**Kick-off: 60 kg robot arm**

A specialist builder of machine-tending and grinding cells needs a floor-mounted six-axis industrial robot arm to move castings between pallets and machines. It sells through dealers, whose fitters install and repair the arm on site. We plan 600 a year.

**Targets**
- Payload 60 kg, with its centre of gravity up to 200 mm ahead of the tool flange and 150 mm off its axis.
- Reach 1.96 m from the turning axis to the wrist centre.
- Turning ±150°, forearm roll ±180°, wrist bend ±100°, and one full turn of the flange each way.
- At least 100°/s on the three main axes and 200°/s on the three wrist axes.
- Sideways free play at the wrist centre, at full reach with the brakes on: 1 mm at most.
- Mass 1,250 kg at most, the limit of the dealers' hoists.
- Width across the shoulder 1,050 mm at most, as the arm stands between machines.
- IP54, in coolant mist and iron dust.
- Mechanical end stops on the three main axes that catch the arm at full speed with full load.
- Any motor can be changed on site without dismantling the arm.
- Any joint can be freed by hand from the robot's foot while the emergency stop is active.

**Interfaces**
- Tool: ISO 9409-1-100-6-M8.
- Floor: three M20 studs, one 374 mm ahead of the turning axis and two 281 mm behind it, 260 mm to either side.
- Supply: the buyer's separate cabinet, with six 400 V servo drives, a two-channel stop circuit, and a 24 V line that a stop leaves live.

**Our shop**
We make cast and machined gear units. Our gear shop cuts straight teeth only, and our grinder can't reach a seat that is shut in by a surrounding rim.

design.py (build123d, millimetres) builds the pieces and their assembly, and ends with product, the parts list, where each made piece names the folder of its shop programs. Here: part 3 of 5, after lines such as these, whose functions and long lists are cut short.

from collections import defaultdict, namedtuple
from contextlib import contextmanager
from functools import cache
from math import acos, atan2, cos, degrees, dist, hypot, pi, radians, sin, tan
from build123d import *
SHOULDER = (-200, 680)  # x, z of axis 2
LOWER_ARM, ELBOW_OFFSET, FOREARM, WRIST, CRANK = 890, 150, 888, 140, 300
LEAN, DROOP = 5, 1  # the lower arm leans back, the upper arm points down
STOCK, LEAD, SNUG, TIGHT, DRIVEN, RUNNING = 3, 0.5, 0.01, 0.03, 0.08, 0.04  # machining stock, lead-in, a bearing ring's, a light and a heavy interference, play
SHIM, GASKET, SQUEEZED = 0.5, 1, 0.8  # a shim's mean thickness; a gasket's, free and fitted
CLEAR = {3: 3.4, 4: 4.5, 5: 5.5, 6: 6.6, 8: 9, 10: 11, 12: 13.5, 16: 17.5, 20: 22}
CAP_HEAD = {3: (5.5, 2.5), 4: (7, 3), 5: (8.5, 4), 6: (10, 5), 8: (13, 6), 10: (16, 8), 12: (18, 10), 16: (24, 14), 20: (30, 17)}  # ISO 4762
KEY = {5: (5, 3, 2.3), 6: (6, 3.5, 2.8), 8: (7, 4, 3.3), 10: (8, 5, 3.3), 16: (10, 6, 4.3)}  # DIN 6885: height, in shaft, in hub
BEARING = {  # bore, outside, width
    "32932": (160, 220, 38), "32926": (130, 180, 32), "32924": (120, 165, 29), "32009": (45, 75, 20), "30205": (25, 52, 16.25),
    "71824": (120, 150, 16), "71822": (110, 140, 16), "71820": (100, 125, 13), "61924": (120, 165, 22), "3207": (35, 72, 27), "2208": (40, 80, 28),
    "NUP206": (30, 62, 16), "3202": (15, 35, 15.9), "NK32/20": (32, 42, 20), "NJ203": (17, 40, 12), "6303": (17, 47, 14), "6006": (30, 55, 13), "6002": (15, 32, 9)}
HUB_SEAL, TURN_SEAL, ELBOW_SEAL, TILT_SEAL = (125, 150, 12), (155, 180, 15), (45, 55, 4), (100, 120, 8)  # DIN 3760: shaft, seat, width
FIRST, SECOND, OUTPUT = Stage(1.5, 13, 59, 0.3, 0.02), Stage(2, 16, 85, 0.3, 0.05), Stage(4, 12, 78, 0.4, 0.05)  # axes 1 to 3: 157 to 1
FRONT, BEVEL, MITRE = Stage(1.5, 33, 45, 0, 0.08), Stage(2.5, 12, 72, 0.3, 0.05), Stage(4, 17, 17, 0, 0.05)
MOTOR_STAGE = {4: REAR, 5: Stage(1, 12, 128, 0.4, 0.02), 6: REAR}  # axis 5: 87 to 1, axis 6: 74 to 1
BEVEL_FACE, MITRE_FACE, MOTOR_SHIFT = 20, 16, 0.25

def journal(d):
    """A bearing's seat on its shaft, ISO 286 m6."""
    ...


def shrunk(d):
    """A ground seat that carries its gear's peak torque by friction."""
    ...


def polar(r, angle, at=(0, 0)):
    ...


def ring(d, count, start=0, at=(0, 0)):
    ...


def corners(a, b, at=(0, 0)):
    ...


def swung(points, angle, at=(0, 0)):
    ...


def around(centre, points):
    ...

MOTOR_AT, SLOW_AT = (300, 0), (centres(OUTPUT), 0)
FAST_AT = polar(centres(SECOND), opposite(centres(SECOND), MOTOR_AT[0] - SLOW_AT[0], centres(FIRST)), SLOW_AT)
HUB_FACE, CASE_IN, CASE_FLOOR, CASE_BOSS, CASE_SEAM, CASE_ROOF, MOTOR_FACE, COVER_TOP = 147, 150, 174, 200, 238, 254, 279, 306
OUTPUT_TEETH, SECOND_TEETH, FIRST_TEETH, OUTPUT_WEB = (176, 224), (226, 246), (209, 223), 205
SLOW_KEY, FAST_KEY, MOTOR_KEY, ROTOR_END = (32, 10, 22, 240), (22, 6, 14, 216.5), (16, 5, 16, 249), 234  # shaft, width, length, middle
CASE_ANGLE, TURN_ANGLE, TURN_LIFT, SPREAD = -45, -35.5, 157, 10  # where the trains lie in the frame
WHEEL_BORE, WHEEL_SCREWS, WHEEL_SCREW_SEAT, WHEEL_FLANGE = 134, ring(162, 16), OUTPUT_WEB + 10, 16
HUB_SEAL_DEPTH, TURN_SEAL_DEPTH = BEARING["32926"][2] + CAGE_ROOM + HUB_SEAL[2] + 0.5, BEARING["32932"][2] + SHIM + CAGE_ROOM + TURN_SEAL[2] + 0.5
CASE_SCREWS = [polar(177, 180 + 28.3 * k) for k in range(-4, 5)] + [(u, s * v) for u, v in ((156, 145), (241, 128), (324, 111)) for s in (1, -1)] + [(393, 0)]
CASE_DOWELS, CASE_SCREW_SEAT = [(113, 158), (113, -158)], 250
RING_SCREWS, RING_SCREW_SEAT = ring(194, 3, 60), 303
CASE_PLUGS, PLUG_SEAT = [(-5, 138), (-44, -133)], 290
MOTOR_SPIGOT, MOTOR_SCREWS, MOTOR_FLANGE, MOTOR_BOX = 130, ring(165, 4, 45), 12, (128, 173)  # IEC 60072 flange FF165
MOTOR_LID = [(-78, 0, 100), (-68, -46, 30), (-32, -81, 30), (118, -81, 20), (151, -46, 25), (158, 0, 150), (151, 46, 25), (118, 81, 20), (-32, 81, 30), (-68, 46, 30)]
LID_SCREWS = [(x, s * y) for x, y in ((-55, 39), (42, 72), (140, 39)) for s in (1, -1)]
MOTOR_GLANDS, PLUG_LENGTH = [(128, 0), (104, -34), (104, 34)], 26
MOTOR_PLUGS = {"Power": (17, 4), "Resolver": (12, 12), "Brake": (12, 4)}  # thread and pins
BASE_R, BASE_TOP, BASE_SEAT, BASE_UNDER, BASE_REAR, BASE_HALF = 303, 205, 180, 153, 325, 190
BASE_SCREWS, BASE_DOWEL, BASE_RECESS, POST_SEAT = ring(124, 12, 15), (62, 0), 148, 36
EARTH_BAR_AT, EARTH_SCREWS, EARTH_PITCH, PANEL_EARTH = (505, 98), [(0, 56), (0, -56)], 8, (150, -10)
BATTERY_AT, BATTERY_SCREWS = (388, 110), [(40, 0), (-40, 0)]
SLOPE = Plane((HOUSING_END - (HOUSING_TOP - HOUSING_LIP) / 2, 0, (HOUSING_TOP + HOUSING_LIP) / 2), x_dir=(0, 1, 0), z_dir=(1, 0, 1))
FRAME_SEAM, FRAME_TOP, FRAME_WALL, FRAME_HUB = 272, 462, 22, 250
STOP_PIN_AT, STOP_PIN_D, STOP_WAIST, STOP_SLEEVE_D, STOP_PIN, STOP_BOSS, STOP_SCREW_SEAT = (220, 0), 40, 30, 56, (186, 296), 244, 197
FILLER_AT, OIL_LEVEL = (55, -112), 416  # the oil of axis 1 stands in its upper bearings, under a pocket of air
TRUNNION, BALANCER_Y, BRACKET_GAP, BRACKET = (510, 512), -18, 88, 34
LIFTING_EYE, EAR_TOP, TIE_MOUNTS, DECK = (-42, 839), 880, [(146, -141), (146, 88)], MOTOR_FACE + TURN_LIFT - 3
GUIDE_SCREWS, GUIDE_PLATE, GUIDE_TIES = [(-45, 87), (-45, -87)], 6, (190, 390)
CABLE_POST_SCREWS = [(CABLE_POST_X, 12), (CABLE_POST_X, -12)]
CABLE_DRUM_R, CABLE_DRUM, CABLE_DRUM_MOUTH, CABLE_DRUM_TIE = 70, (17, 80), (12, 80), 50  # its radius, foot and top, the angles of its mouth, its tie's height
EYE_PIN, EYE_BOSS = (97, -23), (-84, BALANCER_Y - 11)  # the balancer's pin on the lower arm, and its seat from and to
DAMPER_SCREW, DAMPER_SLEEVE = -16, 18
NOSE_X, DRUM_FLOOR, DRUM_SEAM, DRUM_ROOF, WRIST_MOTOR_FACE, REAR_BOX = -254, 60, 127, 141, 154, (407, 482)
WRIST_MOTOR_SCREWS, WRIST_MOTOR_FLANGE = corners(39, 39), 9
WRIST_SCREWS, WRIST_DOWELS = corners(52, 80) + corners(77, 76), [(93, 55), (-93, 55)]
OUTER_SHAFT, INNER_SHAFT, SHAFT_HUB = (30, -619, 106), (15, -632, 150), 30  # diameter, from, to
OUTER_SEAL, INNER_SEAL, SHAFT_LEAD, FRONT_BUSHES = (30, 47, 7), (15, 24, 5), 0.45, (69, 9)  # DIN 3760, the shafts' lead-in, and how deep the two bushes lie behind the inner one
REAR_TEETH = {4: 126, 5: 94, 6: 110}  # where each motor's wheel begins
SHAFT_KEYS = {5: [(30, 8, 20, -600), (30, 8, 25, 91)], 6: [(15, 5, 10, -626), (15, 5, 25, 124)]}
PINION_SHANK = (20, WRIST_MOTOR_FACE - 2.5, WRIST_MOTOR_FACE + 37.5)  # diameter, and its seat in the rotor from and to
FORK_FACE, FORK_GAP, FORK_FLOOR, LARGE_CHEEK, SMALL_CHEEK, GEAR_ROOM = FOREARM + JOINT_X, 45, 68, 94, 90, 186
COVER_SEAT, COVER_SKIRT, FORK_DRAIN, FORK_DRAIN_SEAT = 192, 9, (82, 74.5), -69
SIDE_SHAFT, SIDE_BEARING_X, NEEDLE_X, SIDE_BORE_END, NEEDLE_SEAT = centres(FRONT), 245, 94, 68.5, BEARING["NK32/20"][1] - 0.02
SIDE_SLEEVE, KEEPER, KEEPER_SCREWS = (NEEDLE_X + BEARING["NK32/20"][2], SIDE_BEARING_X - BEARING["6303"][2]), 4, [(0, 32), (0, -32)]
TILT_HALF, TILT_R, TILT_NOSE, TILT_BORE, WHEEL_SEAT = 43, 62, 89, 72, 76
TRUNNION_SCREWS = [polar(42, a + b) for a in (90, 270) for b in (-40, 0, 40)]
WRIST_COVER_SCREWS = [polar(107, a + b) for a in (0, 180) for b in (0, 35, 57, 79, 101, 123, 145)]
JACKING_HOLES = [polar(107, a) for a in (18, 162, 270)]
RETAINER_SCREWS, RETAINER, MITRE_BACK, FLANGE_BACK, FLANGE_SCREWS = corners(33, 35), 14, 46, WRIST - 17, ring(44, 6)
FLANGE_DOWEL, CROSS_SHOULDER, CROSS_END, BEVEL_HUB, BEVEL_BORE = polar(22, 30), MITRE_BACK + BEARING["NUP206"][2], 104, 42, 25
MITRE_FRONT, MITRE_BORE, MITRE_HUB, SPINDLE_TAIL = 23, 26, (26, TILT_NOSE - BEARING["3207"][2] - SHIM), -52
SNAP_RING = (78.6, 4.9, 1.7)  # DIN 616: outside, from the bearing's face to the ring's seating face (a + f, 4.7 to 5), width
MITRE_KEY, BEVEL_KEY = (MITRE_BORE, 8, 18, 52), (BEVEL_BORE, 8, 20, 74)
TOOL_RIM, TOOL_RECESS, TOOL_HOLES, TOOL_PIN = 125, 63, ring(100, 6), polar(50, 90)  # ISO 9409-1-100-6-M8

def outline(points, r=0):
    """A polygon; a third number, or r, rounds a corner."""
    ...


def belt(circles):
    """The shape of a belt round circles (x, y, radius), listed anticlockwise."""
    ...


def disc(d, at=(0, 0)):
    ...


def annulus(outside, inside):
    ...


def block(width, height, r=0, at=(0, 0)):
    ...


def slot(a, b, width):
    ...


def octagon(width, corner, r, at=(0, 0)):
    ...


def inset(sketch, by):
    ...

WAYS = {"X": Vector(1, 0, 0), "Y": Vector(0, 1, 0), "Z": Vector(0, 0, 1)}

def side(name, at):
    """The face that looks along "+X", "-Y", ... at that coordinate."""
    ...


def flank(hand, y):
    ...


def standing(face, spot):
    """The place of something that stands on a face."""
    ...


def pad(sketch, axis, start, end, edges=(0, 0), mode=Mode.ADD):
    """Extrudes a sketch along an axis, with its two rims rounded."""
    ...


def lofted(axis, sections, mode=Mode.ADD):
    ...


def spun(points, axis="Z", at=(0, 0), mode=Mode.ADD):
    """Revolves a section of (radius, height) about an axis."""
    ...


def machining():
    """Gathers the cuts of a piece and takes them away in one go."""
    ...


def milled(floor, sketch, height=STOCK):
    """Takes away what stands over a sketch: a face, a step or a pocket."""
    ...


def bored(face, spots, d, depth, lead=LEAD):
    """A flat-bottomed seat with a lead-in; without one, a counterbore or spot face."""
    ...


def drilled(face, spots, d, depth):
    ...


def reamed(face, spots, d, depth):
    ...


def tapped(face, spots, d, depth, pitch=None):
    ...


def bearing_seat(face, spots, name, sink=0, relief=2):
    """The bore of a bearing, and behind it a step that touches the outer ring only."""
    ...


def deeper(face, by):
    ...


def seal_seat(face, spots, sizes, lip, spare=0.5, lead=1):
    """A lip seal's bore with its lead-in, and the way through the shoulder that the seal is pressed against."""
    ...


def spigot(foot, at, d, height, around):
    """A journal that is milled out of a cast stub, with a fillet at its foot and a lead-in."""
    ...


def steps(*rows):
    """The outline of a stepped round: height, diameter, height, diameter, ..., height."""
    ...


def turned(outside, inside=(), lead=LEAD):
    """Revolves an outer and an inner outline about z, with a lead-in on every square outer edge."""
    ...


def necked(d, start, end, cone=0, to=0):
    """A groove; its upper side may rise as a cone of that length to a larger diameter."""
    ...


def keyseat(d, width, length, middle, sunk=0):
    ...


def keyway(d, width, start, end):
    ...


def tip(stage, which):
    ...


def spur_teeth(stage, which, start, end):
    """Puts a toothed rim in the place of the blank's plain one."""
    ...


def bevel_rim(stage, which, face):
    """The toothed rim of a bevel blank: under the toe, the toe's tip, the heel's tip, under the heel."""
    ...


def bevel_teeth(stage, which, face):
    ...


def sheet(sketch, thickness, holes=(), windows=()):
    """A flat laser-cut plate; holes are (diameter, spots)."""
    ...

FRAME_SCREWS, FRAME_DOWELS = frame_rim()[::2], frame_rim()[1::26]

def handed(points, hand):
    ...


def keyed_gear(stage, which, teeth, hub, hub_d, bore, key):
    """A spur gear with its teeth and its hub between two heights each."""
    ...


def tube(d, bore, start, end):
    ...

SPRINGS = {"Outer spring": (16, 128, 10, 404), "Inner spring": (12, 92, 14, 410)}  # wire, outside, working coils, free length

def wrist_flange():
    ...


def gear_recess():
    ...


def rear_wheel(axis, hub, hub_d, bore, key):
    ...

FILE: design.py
def make_bend_wheel():  # pressed on to 0.2 of end play, which the long shaft takes up as it warms
    return rear_wheel(5, (107.2 - SHAFT_HUB, 107), 44, OUTER_SHAFT[0] - TIGHT, 8)


def make_spin_wheel():
    return rear_wheel(6, (107.2, DRUM_ROOF - 1), 38, INNER_SHAFT[0] - TIGHT, 5)


def wrist_motor_pinion(axis):
    stage, start, (shank, _, end) = MOTOR_STAGE[axis], REAR_TEETH[axis] - 1, PINION_SHANK
    with BuildPart() as pinion:
        turned(steps(start, tip(stage, "pinion"), start + 18, shank + 2 * SNUG, end), lead=0.3)
        spur_teeth(stage, "pinion", start, start + 14)
        necked(tip(stage, "pinion") - 4.6, start + 14, start + 18, 14, shank + 0.3)  # room for the hob
        keyseat(shank, 5, 16, end - 12)
    return pinion.part


def make_roll_pinion():
    return wrist_motor_pinion(4)


def make_bend_pinion():
    return wrist_motor_pinion(5)


def make_spin_pinion():
    return wrist_motor_pinion(6)


def drive_shaft(d, start, end, bore, axis):
    with BuildPart() as shaft:
        add(tube(d, bore, start, end))
        spun([(d / 2, end - 2), (d, end), (d / 2 - SHAFT_LEAD, end)], mode=Mode.SUBTRACT)  # leads it through its lip seals, while a thin sleeve covers the keyseat
        if bore:  # the seats of the seal and the bushes
            reamed(side("-Z", start), [(0, 0)], INNER_SEAL[1], INNER_SEAL[2] + 0.5)
            floor, r = start + INNER_SEAL[2] + 1.5, INNER_SEAL[1] / 2
            spun([(0, floor - 2), (r, floor - 2), (r, floor), (0, floor + r * tan(radians(31)))], mode=Mode.SUBTRACT)  # the drill's point
            reamed(side("-Z", start), [(0, 0)], 17, max(FRONT_BUSHES) + 12)
            reamed(side("+Z", end), [(0, 0)], 17, 13)
        for seat in SHAFT_KEYS[axis]:
            keyseat(*seat)
    return shaft.part


def make_outer_drive_shaft():
    return drive_shaft(*OUTER_SHAFT, 16, 5)


def make_inner_drive_shaft():
    return drive_shaft(*INNER_SHAFT, 0, 6)


def make_outer_shaft_gear():
    d, start, _ = OUTER_SHAFT
    return keyed_gear(FRONT, "pinion", (start, start + 10), (start, start + SHAFT_HUB), 44, d - TIGHT, 8)


def make_inner_shaft_gear():
    d, start, _ = INNER_SHAFT
    return keyed_gear(FRONT, "pinion", (start + 1, start + 11), (start + 1, start + 11), 0, d - TIGHT, 5)


# ================================================================ Wrist
@cache
def wrist_fork_casting():
    with BuildPart() as fork:
        pad(block(172, 138, 32), "X", 40, FORK_FACE - 10)
        pad(wrist_flange(), "X", FORK_FACE - 17, FORK_FACE + STOCK, (4, 0))
        fillet([e for e in fork.edges() if abs(e.center().X - FORK_FACE + 17) < 0.01 and abs((e @ 0.5).Y) < 87 and abs((e @ 0.5).Z) < 70], 4)
        gap = lambda end, r: outline([(-130, -FORK_GAP), (end, -FORK_GAP, r), (end, FORK_GAP, r), (-130, FORK_GAP)])
        lofted("Z", [(-70, gap(152, 44)), (-56, gap(134, 38)), (-18, gap(92, 8)), (18, gap(92, 8)), (56, gap(134, 38)), (70, gap(152, 44))], Mode.SUBTRACT)
        spun([(0, -FORK_GAP), (100, -FORK_GAP, 6), (120, -58, 6), (120, -LARGE_CHEEK - STOCK), (0, -LARGE_CHEEK - STOCK)], "Y")
        spun([(0, FORK_GAP), (94, FORK_GAP), (95, 49), (101, 50, 3), (101, SMALL_CHEEK + STOCK), (0, SMALL_CHEEK + STOCK)], "Y")
        for hand in (1, -1):
            lofted("Z", [(hand * 55, outline([(60, -84), (205, -60), (205, -54), (60, -52)])), (hand * 69, outline([(60, -76), (200, -59), (200, -54), (60, -52)])), (hand * 96, outline([(60, -62), (66, -62), (66, -56), (60, -56)]))])
            pad(disc(46, (hand * SIDE_SHAFT, 0)), "X", 64, 130, (3, 0))
            pad(disc(8, (hand * 85, 0)), "X", 98 if hand > 0 else 170, FORK_FACE - 12)  # parting bead
        pad(disc(22, FORK_DRAIN), "Z", FORK_DRAIN_SEAT - 2, -45)
        pad(slot((166, -23), (166, 23), 27), "Y", -94, -70, (2, 0))
        for hand in (1, -1):  # gear rooms
            pad(disc(GEAR_ROOM - 2 * STOCK), "Y", hand * (FORK_FLOOR + STOCK), hand * 110, mode=Mode.SUBTRACT)
        pad(disc(TILT_SEAL[0] + 4), "Y", -80, 80, mode=Mode.SUBTRACT)
        pad(block(56, 100, 14), "X", 160, FORK_FACE + 5, (10, 0), Mode.SUBTRACT)
    return fork.part


def keeper_outline(room=0, at=(0, 0)):
    top, bottom = around(at, KEEPER_SCREWS)
    return belt([(*top, 9.5 + room), (*at, 25 + room), (*bottom, 9.5 + room), (*at, 25 + room)])


def make_bearing_keeper():  # takes a bevel pinion's thrust, 540 N at most, all round the rear bearing's outer ring
    return sheet(keeper_outline(), KEEPER, [(40, [(0, 0)]), (CLEAR[6], KEEPER_SCREWS)])


def make_wrist_fork():
    joint, shafts = side("+X", FORK_FACE), [(SIDE_SHAFT, 0), (-SIDE_SHAFT, 0)]
    with BuildPart() as fork, machining():
        add(wrist_fork_casting())
        for hand, cheek in ((-1, LARGE_CHEEK), (1, SMALL_CHEEK)):
            milled(flank(hand, cheek), disc(270))
            bored(flank(hand, cheek), [(0, 0)], GEAR_ROOM, cheek - FORK_FLOOR)
            bearing_seat(flank(hand, FORK_FLOOR), [(0, 0)], "71820", SHIM, 0)
            seal_seat(flank(hand, FORK_FLOOR - 13 - SHIM), [(0, 0)], TILT_SEAL, 1.5, 0.2, LEAD)
        bored(flank(1, SMALL_CHEEK), [(0, 0)], COVER_SEAT, COVER_SKIRT + 0.5, 1.2)
        tapped(flank(-1, LARGE_CHEEK), WRIST_COVER_SCREWS, 6, 9)
        tapped(flank(-1, 94), [(166, -26), (166, 26)], 6, 8)  # for the user's hose clamp
        milled(joint, block(260, 240))
        milled(side("+X", FORK_FACE - 12), gear_recess(), 12)
        for y, _ in shafts:
            milled(side("+X", SIDE_BEARING_X), keeper_outline(1, (y, 0)), FORK_FACE - SIDE_BEARING_X)
        bearing_seat(side("+X", SIDE_BEARING_X), shafts, "6303", 0.5, 0)
        for d, end in ((43, SIDE_SLEEVE[0] - 0.5), (NEEDLE_SEAT, NEEDLE_X), (37.5, SIDE_BORE_END)):  # the needle bearing's way in, its seat, and its shoulder
            bored(side("+X", SIDE_SLEEVE[1]), shafts, d, SIDE_SLEEVE[1] - end, 0)
        tapped(side("+X", SIDE_BEARING_X), [p for at in shafts for p in around(at, KEEPER_SCREWS)], 6, 14)
        bored(side("-Z", FORK_DRAIN_SEAT - 8), [FORK_DRAIN], 18, 8, 0)
        tapped(side("-Z", FORK_DRAIN_SEAT), [FORK_DRAIN], 10, 12, 1)
        drilled(side("-Z", FORK_DRAIN_SEAT), [FORK_DRAIN], 9, 34)
        tapped(side("+Z", 94), [(FORK_FACE - 8, y) for y in (-44, 44)], 6, 7)  # for the calibration gauge
        tapped(joint, WRIST_SCREWS, 10, 21)
        reamed(joint, WRIST_DOWELS, 8, 18)
    return fork.part


def make_large_wrist_cover():
    with BuildPart() as cover:
        turned([*steps(LARGE_CHEEK - 4, GEAR_ROOM - 0.2, LARGE_CHEEK, 240, LARGE_CHEEK + 8), (99, LARGE_CHEEK + 8), (57, 130)], [(88, LARGE_CHEEK - 4), (88, 100), (54, 122), (0, 122), (0, 130)], 1)
        drilled(side("+Z", LARGE_CHEEK + 8), WRIST_COVER_SCREWS, CLEAR[6], 9)
        bored(side("+Z", 130), [(0, 56)], 18, 4, 0)
        tapped(side("+Z", 126), [(0, 56)], 10, 12, 1)
        tapped(side("+Z", LARGE_CHEEK + 8), JACKING_HOLES, 6, 11)
    return cover.part


@cache
def small_wrist_cover_casting():
    skirt, face = SMALL_CHEEK - COVER_SKIRT, SMALL_CHEEK + 5
    with BuildPart() as cover:
        spun([(0, 87), (91.5, 87, 2), (92, skirt), (98, skirt), (98, SMALL_CHEEK - 2), (101, SMALL_CHEEK - 2), (101, face, 2), (57, face, 3), (51, 117, 2), (47, 117), (46, 120, 1), (0, 120)])
        pad(outline([(45, face - 2), (99, face - 2), (99, face), (51, 113), (45, 113)]), "Y", -4, 4)
    return cover.part


def make_small_wrist_cover():  # pressed home to its flange; its roller bearing passes no thrust to it
    with BuildPart() as cover, machining():
        add(small_wrist_cover_casting())
        spigot(side("-Z", SMALL_CHEEK), (0, 0), COVER_SEAT + DRIVEN, COVER_SKIRT, 210)
        bearing_seat(side("-Z", 87), [(0, 0)], "NJ203", CROSS_END - 99, 3)
        for at in (polar(105, 45), polar(105, 135)):  # slots for two levers
            milled(side("-Z", SMALL_CHEEK + 2), disc(13, at), 4)
    return cover.part


@cache
def tilt_housing_casting():
    with BuildPart() as housing:
        pad(disc(2 * TILT_R), "Y", -TILT_HALF - STOCK, TILT_HALF + STOCK)
        pad(block(2 * TILT_HALF - 2, 90, 8), "X", -TILT_NOSE - STOCK, -20)
        pad(disc(TILT_BORE - 2 * STOCK), "Y", -50, 50, mode=Mode.SUBTRACT)
        pad(disc(TILT_BORE - 2 * STOCK - 2), "X", -100, 0, mode=Mode.SUBTRACT)
    return housing.part


def make_tilt_housing():
    nose = side("-X", -TILT_NOSE)
    with BuildPart() as housing, machining():
        add(tilt_housing_casting())
        for hand in (1, -1):
            milled(flank(hand, TILT_HALF), disc(160))
            tapped(flank(hand, TILT_HALF), TRUNNION_SCREWS, 8, 18)
        bored(flank(1, TILT_HALF), [(0, 0)], TILT_BORE, 2 * TILT_HALF + 0.5)
        milled(nose, block(130, 130))
        bored(nose, [(0, 0)], SNAP_RING[0] + 0.4, SNAP_RING[1] + SHIM, 0)
        bearing_seat(deeper(nose, SNAP_RING[1] + SHIM), [(0, 0)], "3207", 40, 0)
        bearing_seat(side("-X", 29), [(0, 0)], "NJ203", -SPINDLE_TAIL - 41)
        tapped(nose, RETAINER_SCREWS, 6, 16)
    return housing.part


def trunnion_outside(end):
    return [*steps(TILT_HALF - 5, TILT_BORE - RUNNING, TILT_HALF), (48, TILT_HALF), *steps(TILT_HALF + 5.5, TILT_SEAL[0], FORK_FLOOR, 107, end)]


def make_drive_trunnion():  # its bore lets the oil through to the mitre gears
    with BuildPart() as trunnion:
        turned(trunnion_outside(WHEEL_SEAT), steps(TILT_HALF - 5, 30, 62, BEVEL_HUB + 3 * RUNNING, WHEEL_SEAT))
        drilled(side("+Z", WHEEL_SEAT), TRUNNION_SCREWS, CLEAR[8], WHEEL_SEAT - TILT_HALF + 1)
    return trunnion.part


def make_idle_trunnion():  # its shoulder takes the thrust of both gears on the cross shaft
    with BuildPart() as trunnion:
        turned(trunnion_outside(WHEEL_SEAT - 1), steps(TILT_HALF - 5, BEARING["NUP206"][1] - SNUG, CROSS_SHOULDER, 50, WHEEL_SEAT - 1))
        drilled(side("+Z", WHEEL_SEAT - 1), TRUNNION_SCREWS, CLEAR[8], WHEEL_SEAT - TILT_HALF)
        bored(side("+Z", WHEEL_SEAT - 1), TRUNNION_SCREWS, 13.5, 8, 0)
    return trunnion.part


def make_bevel_wheel():
    rim, seat = bevel_rim(BEVEL, "wheel", BEVEL_FACE), WHEEL_SEAT - SIDE_SHAFT
    hub = CROSS_SHOULDER + SHIM - SIDE_SHAFT
    with BuildPart() as wheel:
        turned([*steps(hub, BEVEL_HUB, rim[1][1]), *rim[1:], (rim[3][0], seat + 9)], steps(hub, BEVEL_BORE, seat + 9), 0.3)
        milled(side("-Z", seat), annulus(140, BEVEL_HUB), seat - rim[1][1])
        bevel_teeth(BEVEL, "wheel", BEVEL_FACE)
        drilled(side("+Z", seat + 9), TRUNNION_SCREWS, CLEAR[8], 10)
        keyway(*BEVEL_KEY[:2], hub, seat + 9)
    return wheel.part


def make_side_shaft():  # the needles run on its hardened journal, which slopes 1.6 minutes of arc at rated torque and 3.8 at peak
    rim = bevel_rim(BEVEL, "pinion", BEVEL_FACE)
    with BuildPart() as shaft:
        turned([*rim[1:3], (rim[2][0], NEEDLE_X - 2), *steps(NEEDLE_X - 2, BEARING["NK32/20"][0], SIDE_SLEEVE[0] + 2, 31, SIDE_SLEEVE[1] - 4, 24, SIDE_SLEEVE[1] - SHIM,
                                                        journal(17), FORK_FACE - 10, 16 + TIGHT, FORK_FACE + 12)], lead=0.3)
        necked(23.5, rim[2][1], NEEDLE_X)  # the cutter runs out in it
        bevel_teeth(BEVEL, "pinion", BEVEL_FACE + 1)
        keyseat(16, 5, 16, FORK_FACE + 1)
    return shaft.part


def make_side_gear():  # turned end for end between the two side shafts
    return keyed_gear(FRONT, "wheel", (1, 11), (-11, 11), 28, 16, 5)


def mitre_rim():
    """The toothed head of a mitre gear; its tips are trimmed to pass the tilt housing's bores."""
    _, _, (r, z), heel = bevel_rim(MITRE, "wheel", MITRE_FACE)
    trimmed = TILT_BORE / 2 - 0.5
    return [(r * MITRE_FRONT / z, MITRE_FRONT), (trimmed, z * trimmed / r), (trimmed, z + r - trimmed), heel]


def make_mitre_gear():  # the keyway is blind and lies in the hub, so that a plain rim of 7 mm and more stands under the teeth
    rim, (front, back), (bore, width, length, middle) = mitre_rim(), MITRE_HUB, MITRE_KEY
    floor, reach = middle - length / 2 - 1, bore / 2 + KEY[width][2] + 2.2
    with BuildPart() as mitre:
        turned([*rim, *steps(rim[-1][1], 54, back - 1.5, 46, back)], [(22.5, MITRE_FRONT), (19.5, front), *steps(front, bore, back)], 0.3)
        bevel_teeth(MITRE, "wheel", MITRE_FACE + 3)
        milled(side("+Z", floor), block(12, width, 2.2, (reach - 6, 0)), back - floor)
    return mitre.part


def make_cross_shaft():  # its mitre gear is cut on it
    rim = mitre_rim()
    with BuildPart() as shaft:
        turned([*rim, *steps(rim[-1][1], 48, MITRE_BACK - 1, 38, MITRE_BACK, journal(30), CROSS_SHOULDER, shrunk(BEVEL_BORE), WHEEL_SEAT + 9, 22, CROSS_END - 12, journal(17), CROSS_END)], lead=0.3)
        bevel_teeth(MITRE, "wheel", MITRE_FACE + 3)
        keyseat(*BEVEL_KEY)
        tapped(side("+Z", CROSS_END), [(0, 0)], 8, 14)  # for the tool that draws the wheel on
    return shaft.part


def make_spindle():  # its tail runs in the tilt housing's rear wall, so the mitre gear stands between two bearings
    with BuildPart() as spindle:
        turned([*steps(SPINDLE_TAIL, journal(17), SPINDLE_TAIL + 12, 23, 0), (MITRE_BORE / 2 - LEAD, 13),
                *steps(14, MITRE_BORE + TIGHT + SNUG, TILT_NOSE - 26, 35 + SNUG, TILT_NOSE, 55, FLANGE_BACK - 4, 78, FLANGE_BACK, 25 - RUNNING, FLANGE_BACK + 3)])
        necked(24.9, MITRE_HUB[0] - 1.3, MITRE_HUB[0])  # DIN 471
        keyseat(*MITRE_KEY)
        tapped(side("+Z", FLANGE_BACK), FLANGE_SCREWS, 6, 14)
        reamed(side("+Z", FLANGE_BACK), [FLANGE_DOWEL], 6, 8)
    return spindle.part


def make_bearing_sleeve():  # presses the needle bearing home and holds it against its shoulder
    return tube(BEARING["NK32/20"][1], 36, *SIDE_SLEEVE)


def make_seal_plate():
    with BuildPart() as plate:
        add(sheet(block(2 * TILT_HALF - 2, 90, 8), RETAINER + 1, [(58, [(0, 0)])]))
        milled(side("+Z", RETAINER), block(130, 130), 1)
        bored(side("+Z", RETAINER), [(0, 0)], 68, 8)
        drilled(side("+Z", RETAINER), RETAINER_SCREWS, CLEAR[6], RETAINER)
        bored(side("+Z", RETAINER), RETAINER_SCREWS, 11, 6, 0)
    return plate.part


def make_tool_flange():
    with BuildPart() as flange:
        turned([(42, FLANGE_BACK), (46, WRIST - 10), *steps(WRIST - 10, TOOL_RIM, WRIST)], steps(FLANGE_BACK, 25, FLANGE_BACK + 4, TOOL_RECESS, WRIST), 1)
        tapped(side("+Z", WRIST), TOOL_HOLES, 8, 13)
        reamed(side("+Z", WRIST), [TOOL_PIN], 8, 11)
        drilled(side("+Z", FLANGE_BACK + 4), FLANGE_SCREWS, CLEAR[6], 5)
        reamed(side("+Z", FLANGE_BACK + 4), [FLANGE_DOWEL], 6, 5)
    return flange.part


# ================================================================ Bought parts
def hex_socket(across, start, end, mode=Mode.SUBTRACT):
    pad(outline(ring(across / cos(pi / 6), 6)), "Z", start, end, mode=mode)


def solid_round(*rows, mode=Mode.ADD):
    spun([(0, rows[0]), *steps(*rows), (0, rows[-1])], mode=mode)


def cap_screw(d, length):
    head, key = CAP_HEAD[d]
    with BuildPart() as screw:
        spun([(0, -length), (d / 2 - 0.5, -length), (d / 2, 0.5 - length), (d / 2, 0), (head / 2, 0), (head / 2, 0.9 * d), (head / 2 - 0.1 * d, d), (0, d)])
        hex_socket(key, 0.45 * d, d)
    return screw.part


def button_screw(d, length):
    head, key = {4: (7.6, 2.5), 5: (9.5, 3), 6: (10.5, 4), 8: (14, 5)}[d]  # ISO 7380
    with BuildPart() as screw:
        spun([(0, -length), (d / 2, -length), (d / 2, 0), (head / 2, 0), (0.4 * head, 0.55 * d, 0.3 * d), (0, 0.55 * d)])
        hex_socket(key, 0.15 * d, d)
    return screw.part


def oil_plug(d, head, length):
    with BuildPart() as plug:
        spun([(0, -length), (d / 2, -length), (d / 2, 0), (head / 2, 0), (head / 2, 5, 1), (0, 5)])
        hex_socket(d / 2, 0, 5)
    return plug.part


def breather_plug(stick):
    with BuildPart() as plug:
        solid_round(-stick, 5, -12, 20, 0, 28, 2, 16, 12, 26, 20)
        hex_socket(24, 2, 10, Mode.ADD)
    return plug.part


def dowel(d, length):
    with BuildPart() as pin:
        turned(steps(0, d, length), lead=d / 10)
    return pin.part


def circlip(groove, outside, thickness):
    return sheet((annulus(outside, groove) - block(outside, 4, at=(outside / 2, 0))).face(), thickness)


def parallel_key(width, length):
    with BuildPart() as key:
        pad(slot((0, (width - length) / 2), (0, (length - width) / 2), width), "X", 0, KEY[width][0])
    return key.part


def bearing_ring(name, which):
    bore, outside, width = BEARING[name]
    split = round(bore + (0.5 if name[0] == "N" else 0.32) * (outside - bore), 1)
    race, seat, hand = (split, bore, 1) if which == "inner" else (split + 0.2, outside, -1)
    track = steps(0, race, 4, race + 12, width - 4, race, width) if name == "2208" else steps(0, race, width)  # the rollers go with the inner ring
    edge = 1.1 if name in ("2208", "61924") else 0.5
    with BuildPart() as bearing_part:
        spun([*track, (seat / 2 + hand * edge, width), (seat / 2, width - edge), (seat / 2, edge), (seat / 2 + hand * edge, 0)])
        if (name, which) == ("3207", "outer"):
            pad(annulus(SNAP_RING[0], outside - 2), "Z", width - SNAP_RING[1], width - SNAP_RING[1] + SNAP_RING[2])
    return bearing_part.part


def lip_seal(bore, outside, width):
    a, b, t = bore / 2, outside / 2, min(2, width / 4)
    with BuildPart() as seal:
        spun([(a + 1, 0), (b, 0), (b, width), (b - t, width), (b - t, t), (a + 1 + t, t), (a + t, width - t / 2), (a, width - t / 2), (a, width - 1.5 * t)])
    return seal.part


def end_cap(d, width):
    with BuildPart() as cap:
        spun([(0, width), (0, width - 2), (d / 2 - 2.5, width - 2), (d / 2 - 2.5, 0), (d / 2 - 0.5, 0), (d / 2, 1), (d / 2, 3), (d / 2 + 0.2, 4), (d / 2, 5), (d / 2, width)])
    return cap.part


def o_ring(bore, cord):
    with BuildPart() as seal:
        Torus((bore + cord) / 2, cord / 2)
    return seal.part


def button_boot():
    with BuildPart() as boot:
        spun([(0, 2), (4.7, 2, 1), (4.7, 0), (6.5, 0), (6.5, 0.8), (5.5, 0.8), (5.5, 3, 1.5), (0, 3)])
    return boot.part


def flanged_bush(bore, outside, length, flange, thickness):
    with BuildPart() as bush:
        turned(steps(-length, outside, 0, flange, thickness), steps(-length, bore + RUNNING, thickness), 0)
    return bush.part


def rod_end():  # DIN ISO 12240-4, series E
    with BuildPart() as eye:
        pad(disc(53), "Y", -6.5, 6.5, (1.5, 1.5))
        spun([(0, -78), (10, -78), (10, -30), (6, -22), (0, -22)])
        pad(disc(29.1), "Y", -10, 10, mode=Mode.SUBTRACT)
    return eye.part


def hexagon_nut(d, across, height):
    with BuildPart() as nut:
        hex_socket(across, 0, height, Mode.ADD)
        solid_round(0, d, height, mode=Mode.SUBTRACT)
    return nut.part


def main_motor():
    """Housing, stator and terminal box; z = 0 is the flange's face."""
    with BuildPart() as motor:
        pad(octagon(150, 22, 10), "Z", 0, MOTOR_FLANGE, (0, 2))
        spun([(0, -3.5), *steps(-3.5, MOTOR_SPIGOT - RUNNING, 5), (73, 5), (73, 13), (69, 18, 5), (69, 120), (74, 122), (74, 130), (0, 130)])
        with PolarLocations(69, 4):
            add(pad(disc(17), "Z", 92, 130, (4, 0), Mode.PRIVATE))
        pad(outline(MOTOR_LID), "Z", MOTOR_BOX[0], MOTOR_BOX[0] + 9, (2, 1))
        pad(inset(outline(MOTOR_LID), 1.5), "Z", MOTOR_BOX[0] + 5, MOTOR_BOX[1])
        pad(inset(outline(MOTOR_LID), 16), "Z", MOTOR_BOX[0] + 14, MOTOR_BOX[1], mode=Mode.SUBTRACT)
        for at, (d, _) in zip(MOTOR_GLANDS, MOTOR_PLUGS.values()):
            pad(disc(d, at), "Z", MOTOR_BOX[0] - 8, MOTOR_BOX[0])
        solid_round(-4, 32.1, 18, 74, 102, 112, 130, 32.1, 145, mode=Mode.SUBTRACT)
        drilled(side("+Z", MOTOR_FLANGE), MOTOR_SCREWS, CLEAR[10], MOTOR_FLANGE)
        drilled(side("+Z", MOTOR_BOX[1]), LID_SCREWS, 5, 12)
    return motor.part


def rotor(rows, socket, depth, thread_depth=0):
    """A motor's shaft, with the keyed socket of its pinion."""
    with BuildPart() as shaft:
        solid_round(*rows)
        solid_round(rows[0], 6, rows[0] + depth + thread_depth, mode=Mode.SUBTRACT)
        solid_round(rows[0], socket, rows[0] + depth, mode=Mode.SUBTRACT)
        keyway(socket, 5, rows[0], rows[0] + depth)
    return shaft.part


def wrist_motor():
    length = REAR_BOX[0] - WRIST_MOTOR_FACE
    fluted = outline([p for k in range(4) for p in swung([(45, -31, 3), (45, 31, 3), (31, 31, 6)], 90 * k)])
    with BuildPart() as motor:
        pad(fluted, "Z", 0, length)
        for start in (0, length - WRIST_MOTOR_FLANGE):
            pad(block(92, 92, 6), "Z", start, start + WRIST_MOTOR_FLANGE)
        solid_round(-2.5, 80 - RUNNING, 0)
        solid_round(-3, 30.1, 20, 46, 170, 60, 205, 20.1, 215, 46, 240, 20, length, mode=Mode.SUBTRACT)
        drilled(side("+Z", length), WRIST_MOTOR_SCREWS, CLEAR[6], length)
    return motor.part


def power_socket():
    with BuildPart() as socket:
        pad(block(93, 43, 4), "Z", 0, 4)
        pad(block(73, 43, 5), "Z", 4, 28)
        pad(block(64, 34, 3), "Z", -14, 0)
        pad(block(66, 36, 3), "Z", 16, 28, mode=Mode.SUBTRACT)
        drilled(side("+Z", 4), corners(41.5, 16), CLEAR[4], 4)
    return socket.part


def signal_socket():
    with BuildPart() as socket:
        solid_round(-14, 20, 0, 28, 4, 23, 22)
        solid_round(8, 19, 22, mode=Mode.SUBTRACT)
    return socket.part


def motor_plug(d):
    with BuildPart() as shell:
        spun([(0, 0), (d / 2 + 1.5, 0), (d / 2 + 1.5, PLUG_LENGTH - 6, 2), (d / 2 - 2, PLUG_LENGTH), (0, PLUG_LENGTH)])
        hex_socket(d + 5, 0, 10, Mode.ADD)
        solid_round(0, d, 9, mode=Mode.SUBTRACT)
    return shell.part


def earth_bar():
    with BuildPart() as bar:
        pad(block(10, 124), "Z", 0, 10)
        drilled(side("+Z", 10), EARTH_SCREWS, CLEAR[5], 10)
        for y in (EARTH_PITCH * (k - 5.5) for k in range(12)):
            pad(disc(6, (0, y)), "Z", 10, 14)
            pad(disc(4, (y, 5)), "X", -5, 3, mode=Mode.SUBTRACT)
    return bar.part


def battery():
    with BuildPart() as pack:
        pad(block(66, 104, 4), "Z", 0, 36, (0, 4))
        pad(block(92, 16, 4), "Z", 0, 3)
        drilled(side("+Z", 3), BATTERY_SCREWS, CLEAR[5], 3)
    return pack.part


def tie_mount():
    with BuildPart() as saddle:
        pad(block(14, 22, 2), "Z", 0, 8)
        pad(block(6, 2, at=(7, 4.5)), "X", -8, 8, mode=Mode.SUBTRACT)
        solid_round(0, CLEAR[5], 2.5, 10, 8, mode=Mode.SUBTRACT)
    return saddle.part


def gland(bore):
    with BuildPart() as fitting:
        spun([(0, -8), (8, -8), (8, 0), (7.6, 0), (7.6, 5.5), (10.6, 5.5), (10.6, 19, 3), (7.6, 25), (0, 25)])
        hex_socket(19, 0, 3.5, Mode.ADD)
        solid_round(-8, bore, 25, mode=Mode.SUBTRACT)
    return fitting.part


# ================================================================ Parts list
YELLOW, GREY = "#e9cf1e paint", "#a9b596 paint"
IRON, ALUMINIUM, CASE_STEEL, ALLOY_STEEL = "ductile iron", "aluminium A356", "case-hardening steel 16MnCr5", "alloy steel 42CrMo4"

MADE = {
    (IRON, YELLOW): ["Base", "Frame", "Bottom cover", "Left gearcase cover", "Right gearcase cover", "Lower arm", "Crank", "Tie rod", "Arm housing", "Gear cover", "Wrist fork", "Tilt housing",
                     "Small wrist cover", "Stop cover", "Tube flange"],
    ("cast iron", YELLOW): ["Counterweight"],
    (ALUMINIUM, YELLOW): ["Connector housing", "Motor cover", "Cable drum"],
    ("aluminium 6061-T6", YELLOW): ["Shoulder cap", "Elbow cap", "Large wrist cover", "Seal guard", "Calibration bracket"],
    ("aluminium 5052-H32", YELLOW): ["Motor lid", "Motor cover lid", "Button guard"],
    ("mild steel S235", YELLOW): ["Bottom plate", "Connector panel", "Damper plate", "Seal plate", "Cable guide", "Cable post", "Rod cap", "Sight cover"],
    ("mild steel S235", GREY): ["Front strap", "Rear strap"],
    ("mild steel S235", "steel"): ["Bearing ring", "Bearing keeper"],
    ("structural steel S355", YELLOW): ["Balancer head", "Balancer tube", "Balancer end", "Stop pin"],
    ("structural steel S355", "steel"): ["Piston", "Stop dog", "Bearing sleeve"],
    ("structural steel S355", "chrome"): ["Piston rod"],
    ("steel C45", YELLOW): ["Trunnion pin", "Arm tube"],
    ("steel C45", "steel"): ["Elbow shaft", "Drive trunnion", "Idle trunnion", "Hub pilot"],
    ("steel C45", "nickel"): ["Tool flange"],
    ("hardened shaft steel", "steel"): ["Guide bar"],
    (ALLOY_STEEL, YELLOW): ["Spindle"],
    (ALLOY_STEEL, "steel"): ["Shoulder shaft", "Eye pin", "Outer drive shaft", "Inner drive shaft"],
    (CASE_STEEL, "steel"): ["Turn wheel", "Shoulder wheel", "Slow shaft", "Fast shaft", "Slow wheel", "Fast wheel", "Motor pinion", "Tube wheel", "Roll shaft", "Roll wheel", "Bend wheel",
                            "Spin wheel", "Roll pinion", "Bend pinion", "Spin pinion", "Outer shaft gear", "Inner shaft gear", "Side gear", "Side shaft", "Bevel wheel", "Mitre gear", "Cross shaft"],
    ("spring steel", "blackened steel"): list(SPRINGS),
    ("TPU", "#a9b596 plastic"): ["Damper"],
    ("rubber NBR", "#a9b596 plastic"): ["Buffer"],
    ("rubber NBR", "black rubber"): ["Motor lid gasket", "Motor cover gasket", "Panel gasket", "Bottom gasket", "Stop sleeve"],
    ("rubber NBR", "#e9cf1e plastic"): ["Cable seal"],
    ("FR4", "green plastic"): ["Brake release board", "Measuring board"]}
PIECES = {name: {"folder": name.lower().replace(" ", "_"), "material": material, "finish": finish} for (material, finish), names in MADE.items() for name in names}
SHAPES = {}  # how each bought piece is drawn
BEARING_KINDS = {"32932": "tapered roller", "32926": "tapered roller", "32924": "tapered roller", "32009": "tapered roller", "30205": "tapered roller", "71824": "angular contact ball",
                 "71822": "angular contact ball", "71820": "angular contact ball", "2208": "sealed spherical roller", "NJ203": "cylindrical roller", "NUP206": "cylindrical roller",
                 "6006": "deep groove ball", "61924": "sealed ball", **dict.fromkeys(("3207", "3202"), "double-row angular contact ball")}
DESIGNATIONS = {"2208": "BS2-2208-2RS", "61924": "61924-2RS", "3207": "3207 NR, preloaded, with its snap ring"}


def bought(name, order_as, draw, *sizes, **more):
    PIECES[name], SHAPES[name] = {"bought": order_as, **more}, (draw, *sizes)
    return name


def thread(d, pitch, start, end, at=(0, 0), male=True):
    return {"male": male, "d": d, "pitch": pitch, "from": [*at, start], "to": [*at, end]}


def screw(d, length):
    return bought(f"Screw M{d}x{length}", f"ISO4762 M{d}x{length}", cap_screw, d, length, finish=YELLOW if 5 <= d <= 10 else "blackened steel")


def button(d, length):
    return bought(f"Button screw M{d}x{length}", f"ISO7380 M{d}x{length}", button_screw, d, length, finish="zinc steel")


def washer(d):
    bore, outside, thickness = {6: (6.4, 12, 1.6), 10: (10.5, 20, 2), 20: (21, 37, 3)}[d]
    return bought(f"Washer M{d}", f"ISO7089 M{d}", tube, outside, bore, 0, thickness, finish=YELLOW if d <= 10 else "zinc steel")


def plug(d):
    pitch, head, length = {10: (1, 16, 7), 20: (1.5, 28, 12)}[d]
    return bought(f"Oil plug M{d}", f"screw plug DIN 908 M{d}x{pitch} with bonded seal", oil_plug, d, head, length, material="steel", finish=YELLOW, threads=[thread(d, pitch, 0, -length)])


WIDE_WASHER = bought("Wide washer M8", "washer ISO 7093 M8", tube, 24, 8.4, 0, 2, material="steel", finish="zinc steel")

# ================================================================ Putting it together
# Cap screws are of class 12.9, and every screw but the earth screw goes in with locking compound. The machined seams, the screwed
# covers and the pressed-in caps get anaerobic sealant. Neither film is drawn or listed as a join
PLACES, BODIES, BODY_OF, JOINS, ORDER = defaultdict(list), defaultdict(list, base=[]), {}, [], [[]]
JOINTS, COUPLES, FOLLOWERS = [], [], []
HOME, FLIP = Location(), Rot(180, 0, 0)


def spot(frame, *point):
    return [round(v, 3) for v in (frame * Pos(*point)).position]


def heading(frame, *way):
    return [round(v, 6) for v in (frame * Pos(*way)).position - frame.position]


def place(piece, at, body, joined=None, how="press"):
    """One more copy of a piece; gives its name."""
    PLACES[piece].append(at)
    name = f"{piece}-{len(PLACES[piece])}"
    BODIES[body].append(name)
    BODY_OF[name] = body
    if joined:
        JOINS.append([name, joined, how])
    return name


def put(copies, frame=None, *moves):
    """A step of the order; the moves lead from its place outward, in that frame. A number is a move along z."""
    step = {"put": [copies] if isinstance(copies, str) else list(copies)}
    moves = [Vector(heading(frame, *(m if isinstance(m, tuple) else (0, 0, m)))) for m in moves]
    if len(moves) == 1:
        step.update({"from": list(moves[0].normalized()), "travel": round(moves[0].length)})
    elif moves:
        step["path"] = [list(m) for m in moves]
    ORDER[-1].append(step)
    return copies


def fit(piece, at, body, *moves, joined=None, how="press"):
    return put(place(piece, at, body, joined, how), at, *moves)


@contextmanager
def aside(name, frame, *moves):
    """What is built on the bench, and then put on as one."""
    ORDER.append([])
    yield
    built = ORDER.pop()
    ORDER[-1].append({"group": name, "steps": built})
    put("@" + name, frame, *moves)


def fasten(piece, frame, face, spots, body, travel=60, joined=None):
    return put([place(piece, frame * standing(face, at), body, joined) for at in spots], frame * standing(face, spots[0]), travel)


def pin(d, length, frame, face, spots, depth, host):
    piece = bought(f"Dowel {d}x{length}", f"ISO2338 {d}x{length}", dowel, d, length)
    fasten(piece, frame * Pos(face.out * -depth), face, spots, BODY_OF[host], 60, host)


def bearing(name, at, housing, shaft, shaft_body, *moves, housing_body=None):
    # Both rings are listed as pressed. Where a seat has the ring's own size it is a push fit, kept by its shoulder and by the shaft's other bearing
    order_as = f"{BEARING_KINDS[name]} bearing {DESIGNATIONS.get(name, name)}, {' x '.join(map(str, BEARING[name]))}" if name in BEARING_KINDS else f"BEARING {name}"
    rings = [bought(f"Bearing {name} {which}", order_as, bearing_ring, name, which, material="steel", finish="blackened steel" if name == "2208" else "steel") for which in ("outer", "inner")]
    put([place(rings[0], at, housing_body or BODY_OF[housing], housing), place(rings[1], at, shaft_body, shaft)], at, *moves)


def shim(inside, outside, at, body, travel, thickness=SHIM):
    """The fitter picks its thickness, to set a preload, an end play or a mesh."""
    fit(bought(f"Shim {inside}x{outside}", f"precision shim ring {inside}x{outside}x{thickness}", tube, outside - 0.2, inside + 0.2, 0, thickness, material="steel", finish="steel"), at, body, travel)


def cup_shim(name, at, body, travel):
    bore, outside, width = BEARING[name]
    shim(round(outside - 0.3 * (outside - bore)), outside, at * Pos(0, 0, width), body, travel)


def countershaft_bearings(axis, train, hand, upper, housing, travel):
    """The bearings at one end of both countershafts; those in a cover lie on shims."""
    for kind, name, at in zip(("Slow", "Fast"), ("30205", "NJ203"), handed([SLOW_AT, FAST_AT], hand)):
        seat = train * Pos(*at) * (Pos(0, 0, CASE_ROOF) if upper else Pos(0, 0, CASE_FLOOR) * FLIP)
        if housing != "Frame-1":
            cup_shim(name, seat, "frame", travel)
        bearing(name, seat, housing, f"{kind} shaft-{axis}", f"{kind.lower()} shaft {axis}", travel)


def cap(d, width, at, host, travel):
    fit(bought(f"End cap {d}x{width}", f"rubber-coated end cap {d}x{width}", end_cap, d, width, material="rubber NBR", finish="black rubber"), at, BODY_OF[host], travel, joined=host)


def motor_ring(bore, cord, at, body):
    fit(bought(f"O-ring {bore}x{cord}", f"ORING {bore}x{cord}", o_ring, bore, cord, material="rubber NBR"), at, body, 30)


def lid(piece, packing, at, screws, body):
    """A terminal box's lid on its gasket."""
    fit(packing, at * Pos(0, 0, (SQUEEZED - GASKET) / 2), body, 40)
    fit(piece, at * Pos(0, 0, SQUEEZED), body, 40)
    fasten(screw(5, 12), at, side("+Z", SQUEEZED + 4), screws, body)


def seal(sizes, at, housing, travel):
    name = "x".join(map(str, sizes))
    fit(bought(f"Lip seal {name}", f"radial shaft seal DIN 3760 {name}", lip_seal, *sizes, material="rubber NBR", finish="black rubber"), at, BODY_OF[housing], travel, joined=housing)


def key(frame, d, width, length, middle, shaft, *moves):
    name = f"{width}x{KEY[width][0]}x{length}"  # keys, dowels, bushes and lip seals are tight by their own tolerance, and drawn at their nominal size
    piece = bought(f"Key {name}", f"parallel key DIN 6885 A {name}", parallel_key, width, length, material="steel", finish="steel")
    return fit(piece, frame * Pos(d / 2 - KEY[width][1], 0, middle), BODY_OF[shaft], *(moves or [(30, 0, 0)]), joined=shaft)


def hinge(name, on, moves, frame, way=(0, 0, 1), at=(0, 0, 0), **more):
    JOINTS.append({"name": name, "type": "hinge", "on": on, "moves": moves, "at": spot(frame, *at), "axis": heading(frame, *way), **more})


def pose(*angles):
    return {f"axis {k}": angle for k, angle in enumerate(angles, 1) if angle is not None}


def geared(follows, drive, ratio, between):
    COUPLES.append({"follows": follows, "drive": drive, "ratio": ratio, "between": between})


def meshed(at, angle, teeth, mate_at, mate_teeth):
    """The angle at which a gear stands in mesh with one that stands at the given angle."""
    line = degrees(atan2(mate_at[1] - at[1], mate_at[0] - at[0]))
    return line + 180 + (180 - (angle - line) * teeth) / mate_teeth


def servo(kind, at, turn, host, body):
    """The four parts of a bought servo motor, put down as one."""
    if kind == "Main":
        order_as, end = "AC servo motor 4 kW 12 Nm 400 V, up to 4000 rpm, with oil-tight shaft end, 24 V holding brake, resolver and thermistor", ROTOR_END - MOTOR_FACE
        parts = [(15500, main_motor), (3200, rotor, (end, 32, 18.1, 72, 101.9, 32, 156), 16, 30, 14), (2200, tube, 112, 33, 104, 130), (170, tube, 56, 33, 142, 156)]
        sockets = [thread(d, 1, MOTOR_BOX[0], MOTOR_BOX[0] - 8, at) for at, (d, _) in zip(MOTOR_GLANDS, MOTOR_PLUGS.values())]
        more = {"motor": {"threads": [thread(5, 0.8, MOTOR_BOX[1], MOTOR_BOX[1] - 12, at, False) for at in LID_SCREWS] + sockets}, "rotor": {"threads": [thread(6, 1, end + 30, end + 44, male=False)]}}
    else:
        order_as = "AC servo motor 1.3 kW 4 Nm 400 V, up to 4500 rpm, with oil-tight shaft end, 24 V holding brake, resolver and thermistor"
        parts, more = [(4900, wrist_motor), (1800, rotor, (-2.5, 30, 20.1, 44, 169.9, 20, 234), PINION_SHANK[0], PINION_SHANK[2] - PINION_SHANK[1]), (650, tube, 60, 21, 175, 205), (150, tube, 46, 21, 215, 232)], {}
    names = [place(bought(f"{kind} {part}", order_as, *draw, grams=grams, material="steel", finish=finish, **more.get(part, {})),
                   at * Rot(0, 0, turn * (part == "rotor")), body if part == "rotor" else host)
             for part, finish, (grams, *draw) in zip(("motor", "rotor", "brake", "resolver"), (YELLOW, "steel", "blackened steel", "copper"), parts)]
    return put(names)[:2]


def countershafts(axis, train, hand, way, wheel):
    """The two countershafts of a main train; gives the angle of the motor's pinion."""
    fast_at = handed([FAST_AT], hand)[0]
    slow = meshed((0, 0), wheel, OUTPUT.wheel, SLOW_AT, OUTPUT.pinion)
    fast = meshed(SLOW_AT, slow, SECOND.wheel, fast_at, SECOND.pinion)
    for kind, at, angle, seat, travel in (("Fast", fast_at, fast, FAST_KEY, -70), ("Slow", SLOW_AT, slow, SLOW_KEY, 70))[::way]:
        frame, body = train * Pos(*at) * Rot(0, 0, angle), f"{kind.lower()} shaft {axis}"
        with aside(body, frame, way * 200):
            shaft = fit(f"{kind} shaft", frame, body)
            key(frame, *seat, shaft)
            fit(f"{kind} wheel", frame, body, travel, joined=shaft)
        hinge(body, "frame", body, frame, at=(0, 0, 214))
    geared(f"fast shaft {axis}", f"slow shaft {axis}", -SECOND.wheel / SECOND.pinion, [f"Fast shaft-{axis}", f"Slow wheel-{axis}"])
    return meshed(fast_at, fast, FIRST.wheel, MOTOR_AT, FIRST.pinion)


def main_drive(axis, train, angle, turn):
    body, seat = f"motor {axis}", train * Pos(*MOTOR_AT, MOTOR_FACE) * Rot(0, 0, turn)
    frame = train * Pos(*MOTOR_AT) * Rot(0, 0, angle)
    motor_ring(52, 2.5, seat * Pos(0, 0, -4.45), "frame")
    with aside(body, seat, 150):
        unit = servo("Main", seat, angle - turn, "frame", body)
        with aside(f"pinion {axis}", frame, -60):
            key(frame, *MOTOR_KEY, fit("Motor pinion", frame, body, joined=unit[1]))
        fasten(screw(6, 65), frame, side("-Z", FIRST_TEETH[0] - 1), [(0, 0)], body, 80)
    for x, y in MOTOR_SCREWS:
        fit(screw(10, 25), seat * Pos(x, y, MOTOR_FLANGE), "frame", 30, (0, 0.55 * y, 0), 500)
    lid("Motor lid", "Motor lid gasket", seat * Pos(0, 0, MOTOR_BOX[1]), LID_SCREWS, "frame")
    hinge(body, "frame", body, seat, at=(0, 0, 60))
    geared(body, f"fast shaft {axis}", -FIRST.wheel / FIRST.pinion, [f"Motor pinion-{axis}", f"Fast wheel-{axis}"])


AT_SHOULDER = Pos(SHOULDER[0], 0, SHOULDER[1])
AT_ARM = AT_SHOULDER * Rot(0, LEAN, 0)
AT_UPPER = AT_ARM * Pos(0, 0, LOWER_ARM) * Rot(0, -LEAN - DROOP, 0) * Pos(0, 0, ELBOW_OFFSET)
AT_CRANK = AT_SHOULDER * Rot(0, -DROOP, 0)
AT_ROD = AT_CRANK * Pos(CRANK, 0, 0) * Rot(0, LEAN + DROOP, 0)
AT_WRIST = AT_UPPER * Pos(-FOREARM, 0, 0)
AT_PANEL = SLOPE.offset(SQUEEZED).location
REARWARD, FORWARD = standing(side("+X", 0), (0, 0)), standing(side("-X", 0), (0, 0))
EYE, PIVOT = Vector(spot(AT_ARM, EYE_PIN[0], BALANCER_Y, EYE_PIN[1])), Vector(TRUNNION[0], BALANCER_Y, TRUNNION[1])
AT_BALANCER = Plane(PIVOT, x_dir=WAYS["Y"].cross(EYE - PIVOT), z_dir=EYE - PIVOT).location


def outward(hand, at=(0, 0)):
    return standing(flank(hand, 0), at)


def build_axis_1():
    train = Pos(0, 0, TURN_LIFT) * Rot(0, 0, TURN_ANGLE)
    base = fit("Base", HOME, "base")
    pin(10, 28, HOME, side("+Z", BASE_SEAT), [BASE_DOWEL], 15, base)
    with aside("gearbox", HOME, 300):
        frame = fit("Frame", HOME, "frame")
        seal(HUB_SEAL, train * Pos(0, 0, CASE_ROOF + HUB_SEAL_DEPTH) * FLIP, frame, 250)
        bearing("32926", train * Pos(0, 0, CASE_ROOF), frame, "Turn wheel-1", "base", -200)
        countershaft_bearings(1, train, 1, True, frame, -200)
        angle = countershafts(1, train, 1, -1, -TURN_ANGLE)
        fit("Turn wheel", Pos(0, 0, TURN_LIFT), "base", -250)
        pin(10, 28, HOME, side("-Z", FRAME_SEAM), FRAME_DOWELS, 15, frame)
        with aside("bottom cover", HOME, -200):
            cover = fit("Bottom cover", HOME, "frame")
            seal(TURN_SEAL, Pos(0, 0, FRAME_HUB - TURN_SEAL_DEPTH), cover, 140)
            cup_shim("32932", Pos(0, 0, FRAME_HUB) * FLIP, "frame", -140)
            bearing("32932", Pos(0, 0, FRAME_HUB) * FLIP, cover, "Turn wheel-1", "base", -140)
            countershaft_bearings(1, train, 1, False, cover, -140)
            with aside("stop pin", HOME, -80):
                fit("Stop sleeve", Pos(*STOP_PIN_AT, STOP_PIN[0] + 2), "frame", -60, joined=fit("Stop pin", Pos(*STOP_PIN_AT), "frame"), how="glue")
            fasten(screw(10, 110), HOME, side("-Z", STOP_SCREW_SEAT), [STOP_PIN_AT], "frame", 140)
        fasten(screw(8, 25), HOME, side("-Z", FRAME_SEAM - 10), FRAME_SCREWS, "frame")
        fasten(plug(10), HOME, side("-Y", -240), [(62, 302)], "frame")
    fasten(screw(12, 50), HOME, side("-Z", BASE_UNDER), BASE_SCREWS, "base", 220)
    with aside("cable guide", HOME, 850):
        fit("Cable post", HOME, "frame", -40, joined=fit("Cable guide", Pos(0, 0, FRAME_TOP), "frame"), how="weld")  # 5 mm fillets
    fasten(button(6, 16), HOME, side("+Z", FRAME_TOP + GUIDE_PLATE), GUIDE_SCREWS, "frame")
    fit("Cable drum", HOME, "frame", -90)
    fasten(screw(6, 25), HOME, side("-Z", CABLE_DRUM[0] + 7), CABLE_POST_SCREWS, "frame")
    fasten(bought("Tie mount", "screw-on cable tie saddle M5", tie_mount, material="PA6", finish="black plastic"), HOME, side("+Z", DECK), TIE_MOUNTS, "frame")
    fasten(button(5, 10), HOME, side("+Z", DECK + 2.5), TIE_MOUNTS, "frame")
    main_drive(1, train, angle, -TURN_ANGLE)
    breather = bought("Breather", "breather plug M20x1.5 with dipstick and seal", breather_plug, FRAME_TOP - OIL_LEVEL + 6, material="steel", finish=YELLOW, threads=[thread(20, 1.5, 0, -12)])
    fasten(breather, HOME, side("+Z", FRAME_TOP - 2), [FILLER_AT], "frame", 70)
    geared("slow shaft 1", "axis 1", OUTPUT.wheel / OUTPUT.pinion, ["Slow shaft-1", "Turn wheel-1"])


def shoulder_train(hand):
    return outward(hand, SHOULDER) * Rot(0, 0, -hand * CASE_ANGLE) * Pos(0, 0, SPREAD)


def build_shoulder_train(axis, hand, link, tilt):
    train, shaft, turn = shoulder_train(hand), f"Shoulder shaft-{axis - 1}", hand * (CASE_ANGLE + tilt)
    seal(HUB_SEAL, train * Pos(0, 0, CASE_BOSS - HUB_SEAL_DEPTH), "Frame-1", 120)
    bearing("32926", train * Pos(0, 0, CASE_BOSS) * FLIP, "Frame-1", shaft, link, -120)
    countershaft_bearings(axis, train, -hand, False, "Frame-1", -120)
    with aside(f"output {axis}", train, 160):
        at = train * Rot(0, 0, turn)
        wheel = fit("Shoulder wheel", at, link, -100, joined=fit("Shoulder shaft", at, link))
        fasten(screw(10, 25), at, side("-Z", WHEEL_SCREW_SEAT), WHEEL_SCREWS, link, 90)
    angle = countershafts(axis, train, -hand, 1, turn)
    pin(10, 28, train, side("+Z", CASE_SEAM), CASE_DOWELS, 20, "Frame-1")
    with aside(f"cover {axis}", train, 120):
        cover = fit("Right gearcase cover" if hand > 0 else "Left gearcase cover", train, "frame")
        cup_shim("32924", train * Pos(0, 0, CASE_ROOF), "frame", -60)
        bearing("32924", train * Pos(0, 0, CASE_ROOF), cover, shaft, link, -60)
        countershaft_bearings(axis, train, -hand, True, cover, -60)
        fit("Bearing ring", train * Pos(0, 0, CASE_ROOF - 6), "frame", -40)
        fasten(bought("Bonded seal", "bonded sealing washer M6, 6.7x11x1", tube, 11, 6.7, 0, 1, material="steel", finish=YELLOW), train, side("+Z", RING_SCREW_SEAT - 1), RING_SCREWS, "frame")
        fasten(screw(6, 55), train, side("+Z", RING_SCREW_SEAT), RING_SCREWS, "frame", 70)
        fasten(plug(20), train, side("+Z", PLUG_SEAT), handed(CASE_PLUGS, -hand), "frame")
    fasten(screw(10, 30), train, side("+Z", CASE_SCREW_SEAT), CASE_SCREWS, "frame")
    main_drive(axis, train, angle, 0)
    geared(f"slow shaft {axis}", "axis 2" if axis == 2 else "crank", hand * OUTPUT.wheel / OUTPUT.pinion, [f"Slow shaft-{axis}", wheel])


def dampers(frame, seats, body):
    for seat in seats:
        at = frame * seat.plane.location
        fit("Damper", at, body, 50)
        fit(bought("Damper sleeve", f"steel spacer 6.4x10x{DAMPER_SLEEVE}", tube, 10, 6.4, 0, DAMPER_SLEEVE, material="steel", finish="zinc steel"), at * Pos(DAMPER_SCREW, 0, 0), body, 40)
        fit("Damper plate", at * Pos(DAMPER_SCREW, 0, DAMPER_SLEEVE), body, 40)
        fit(screw(6, 30), at * Pos(DAMPER_SCREW, 0, DAMPER_SLEEVE + 3), body, 50)
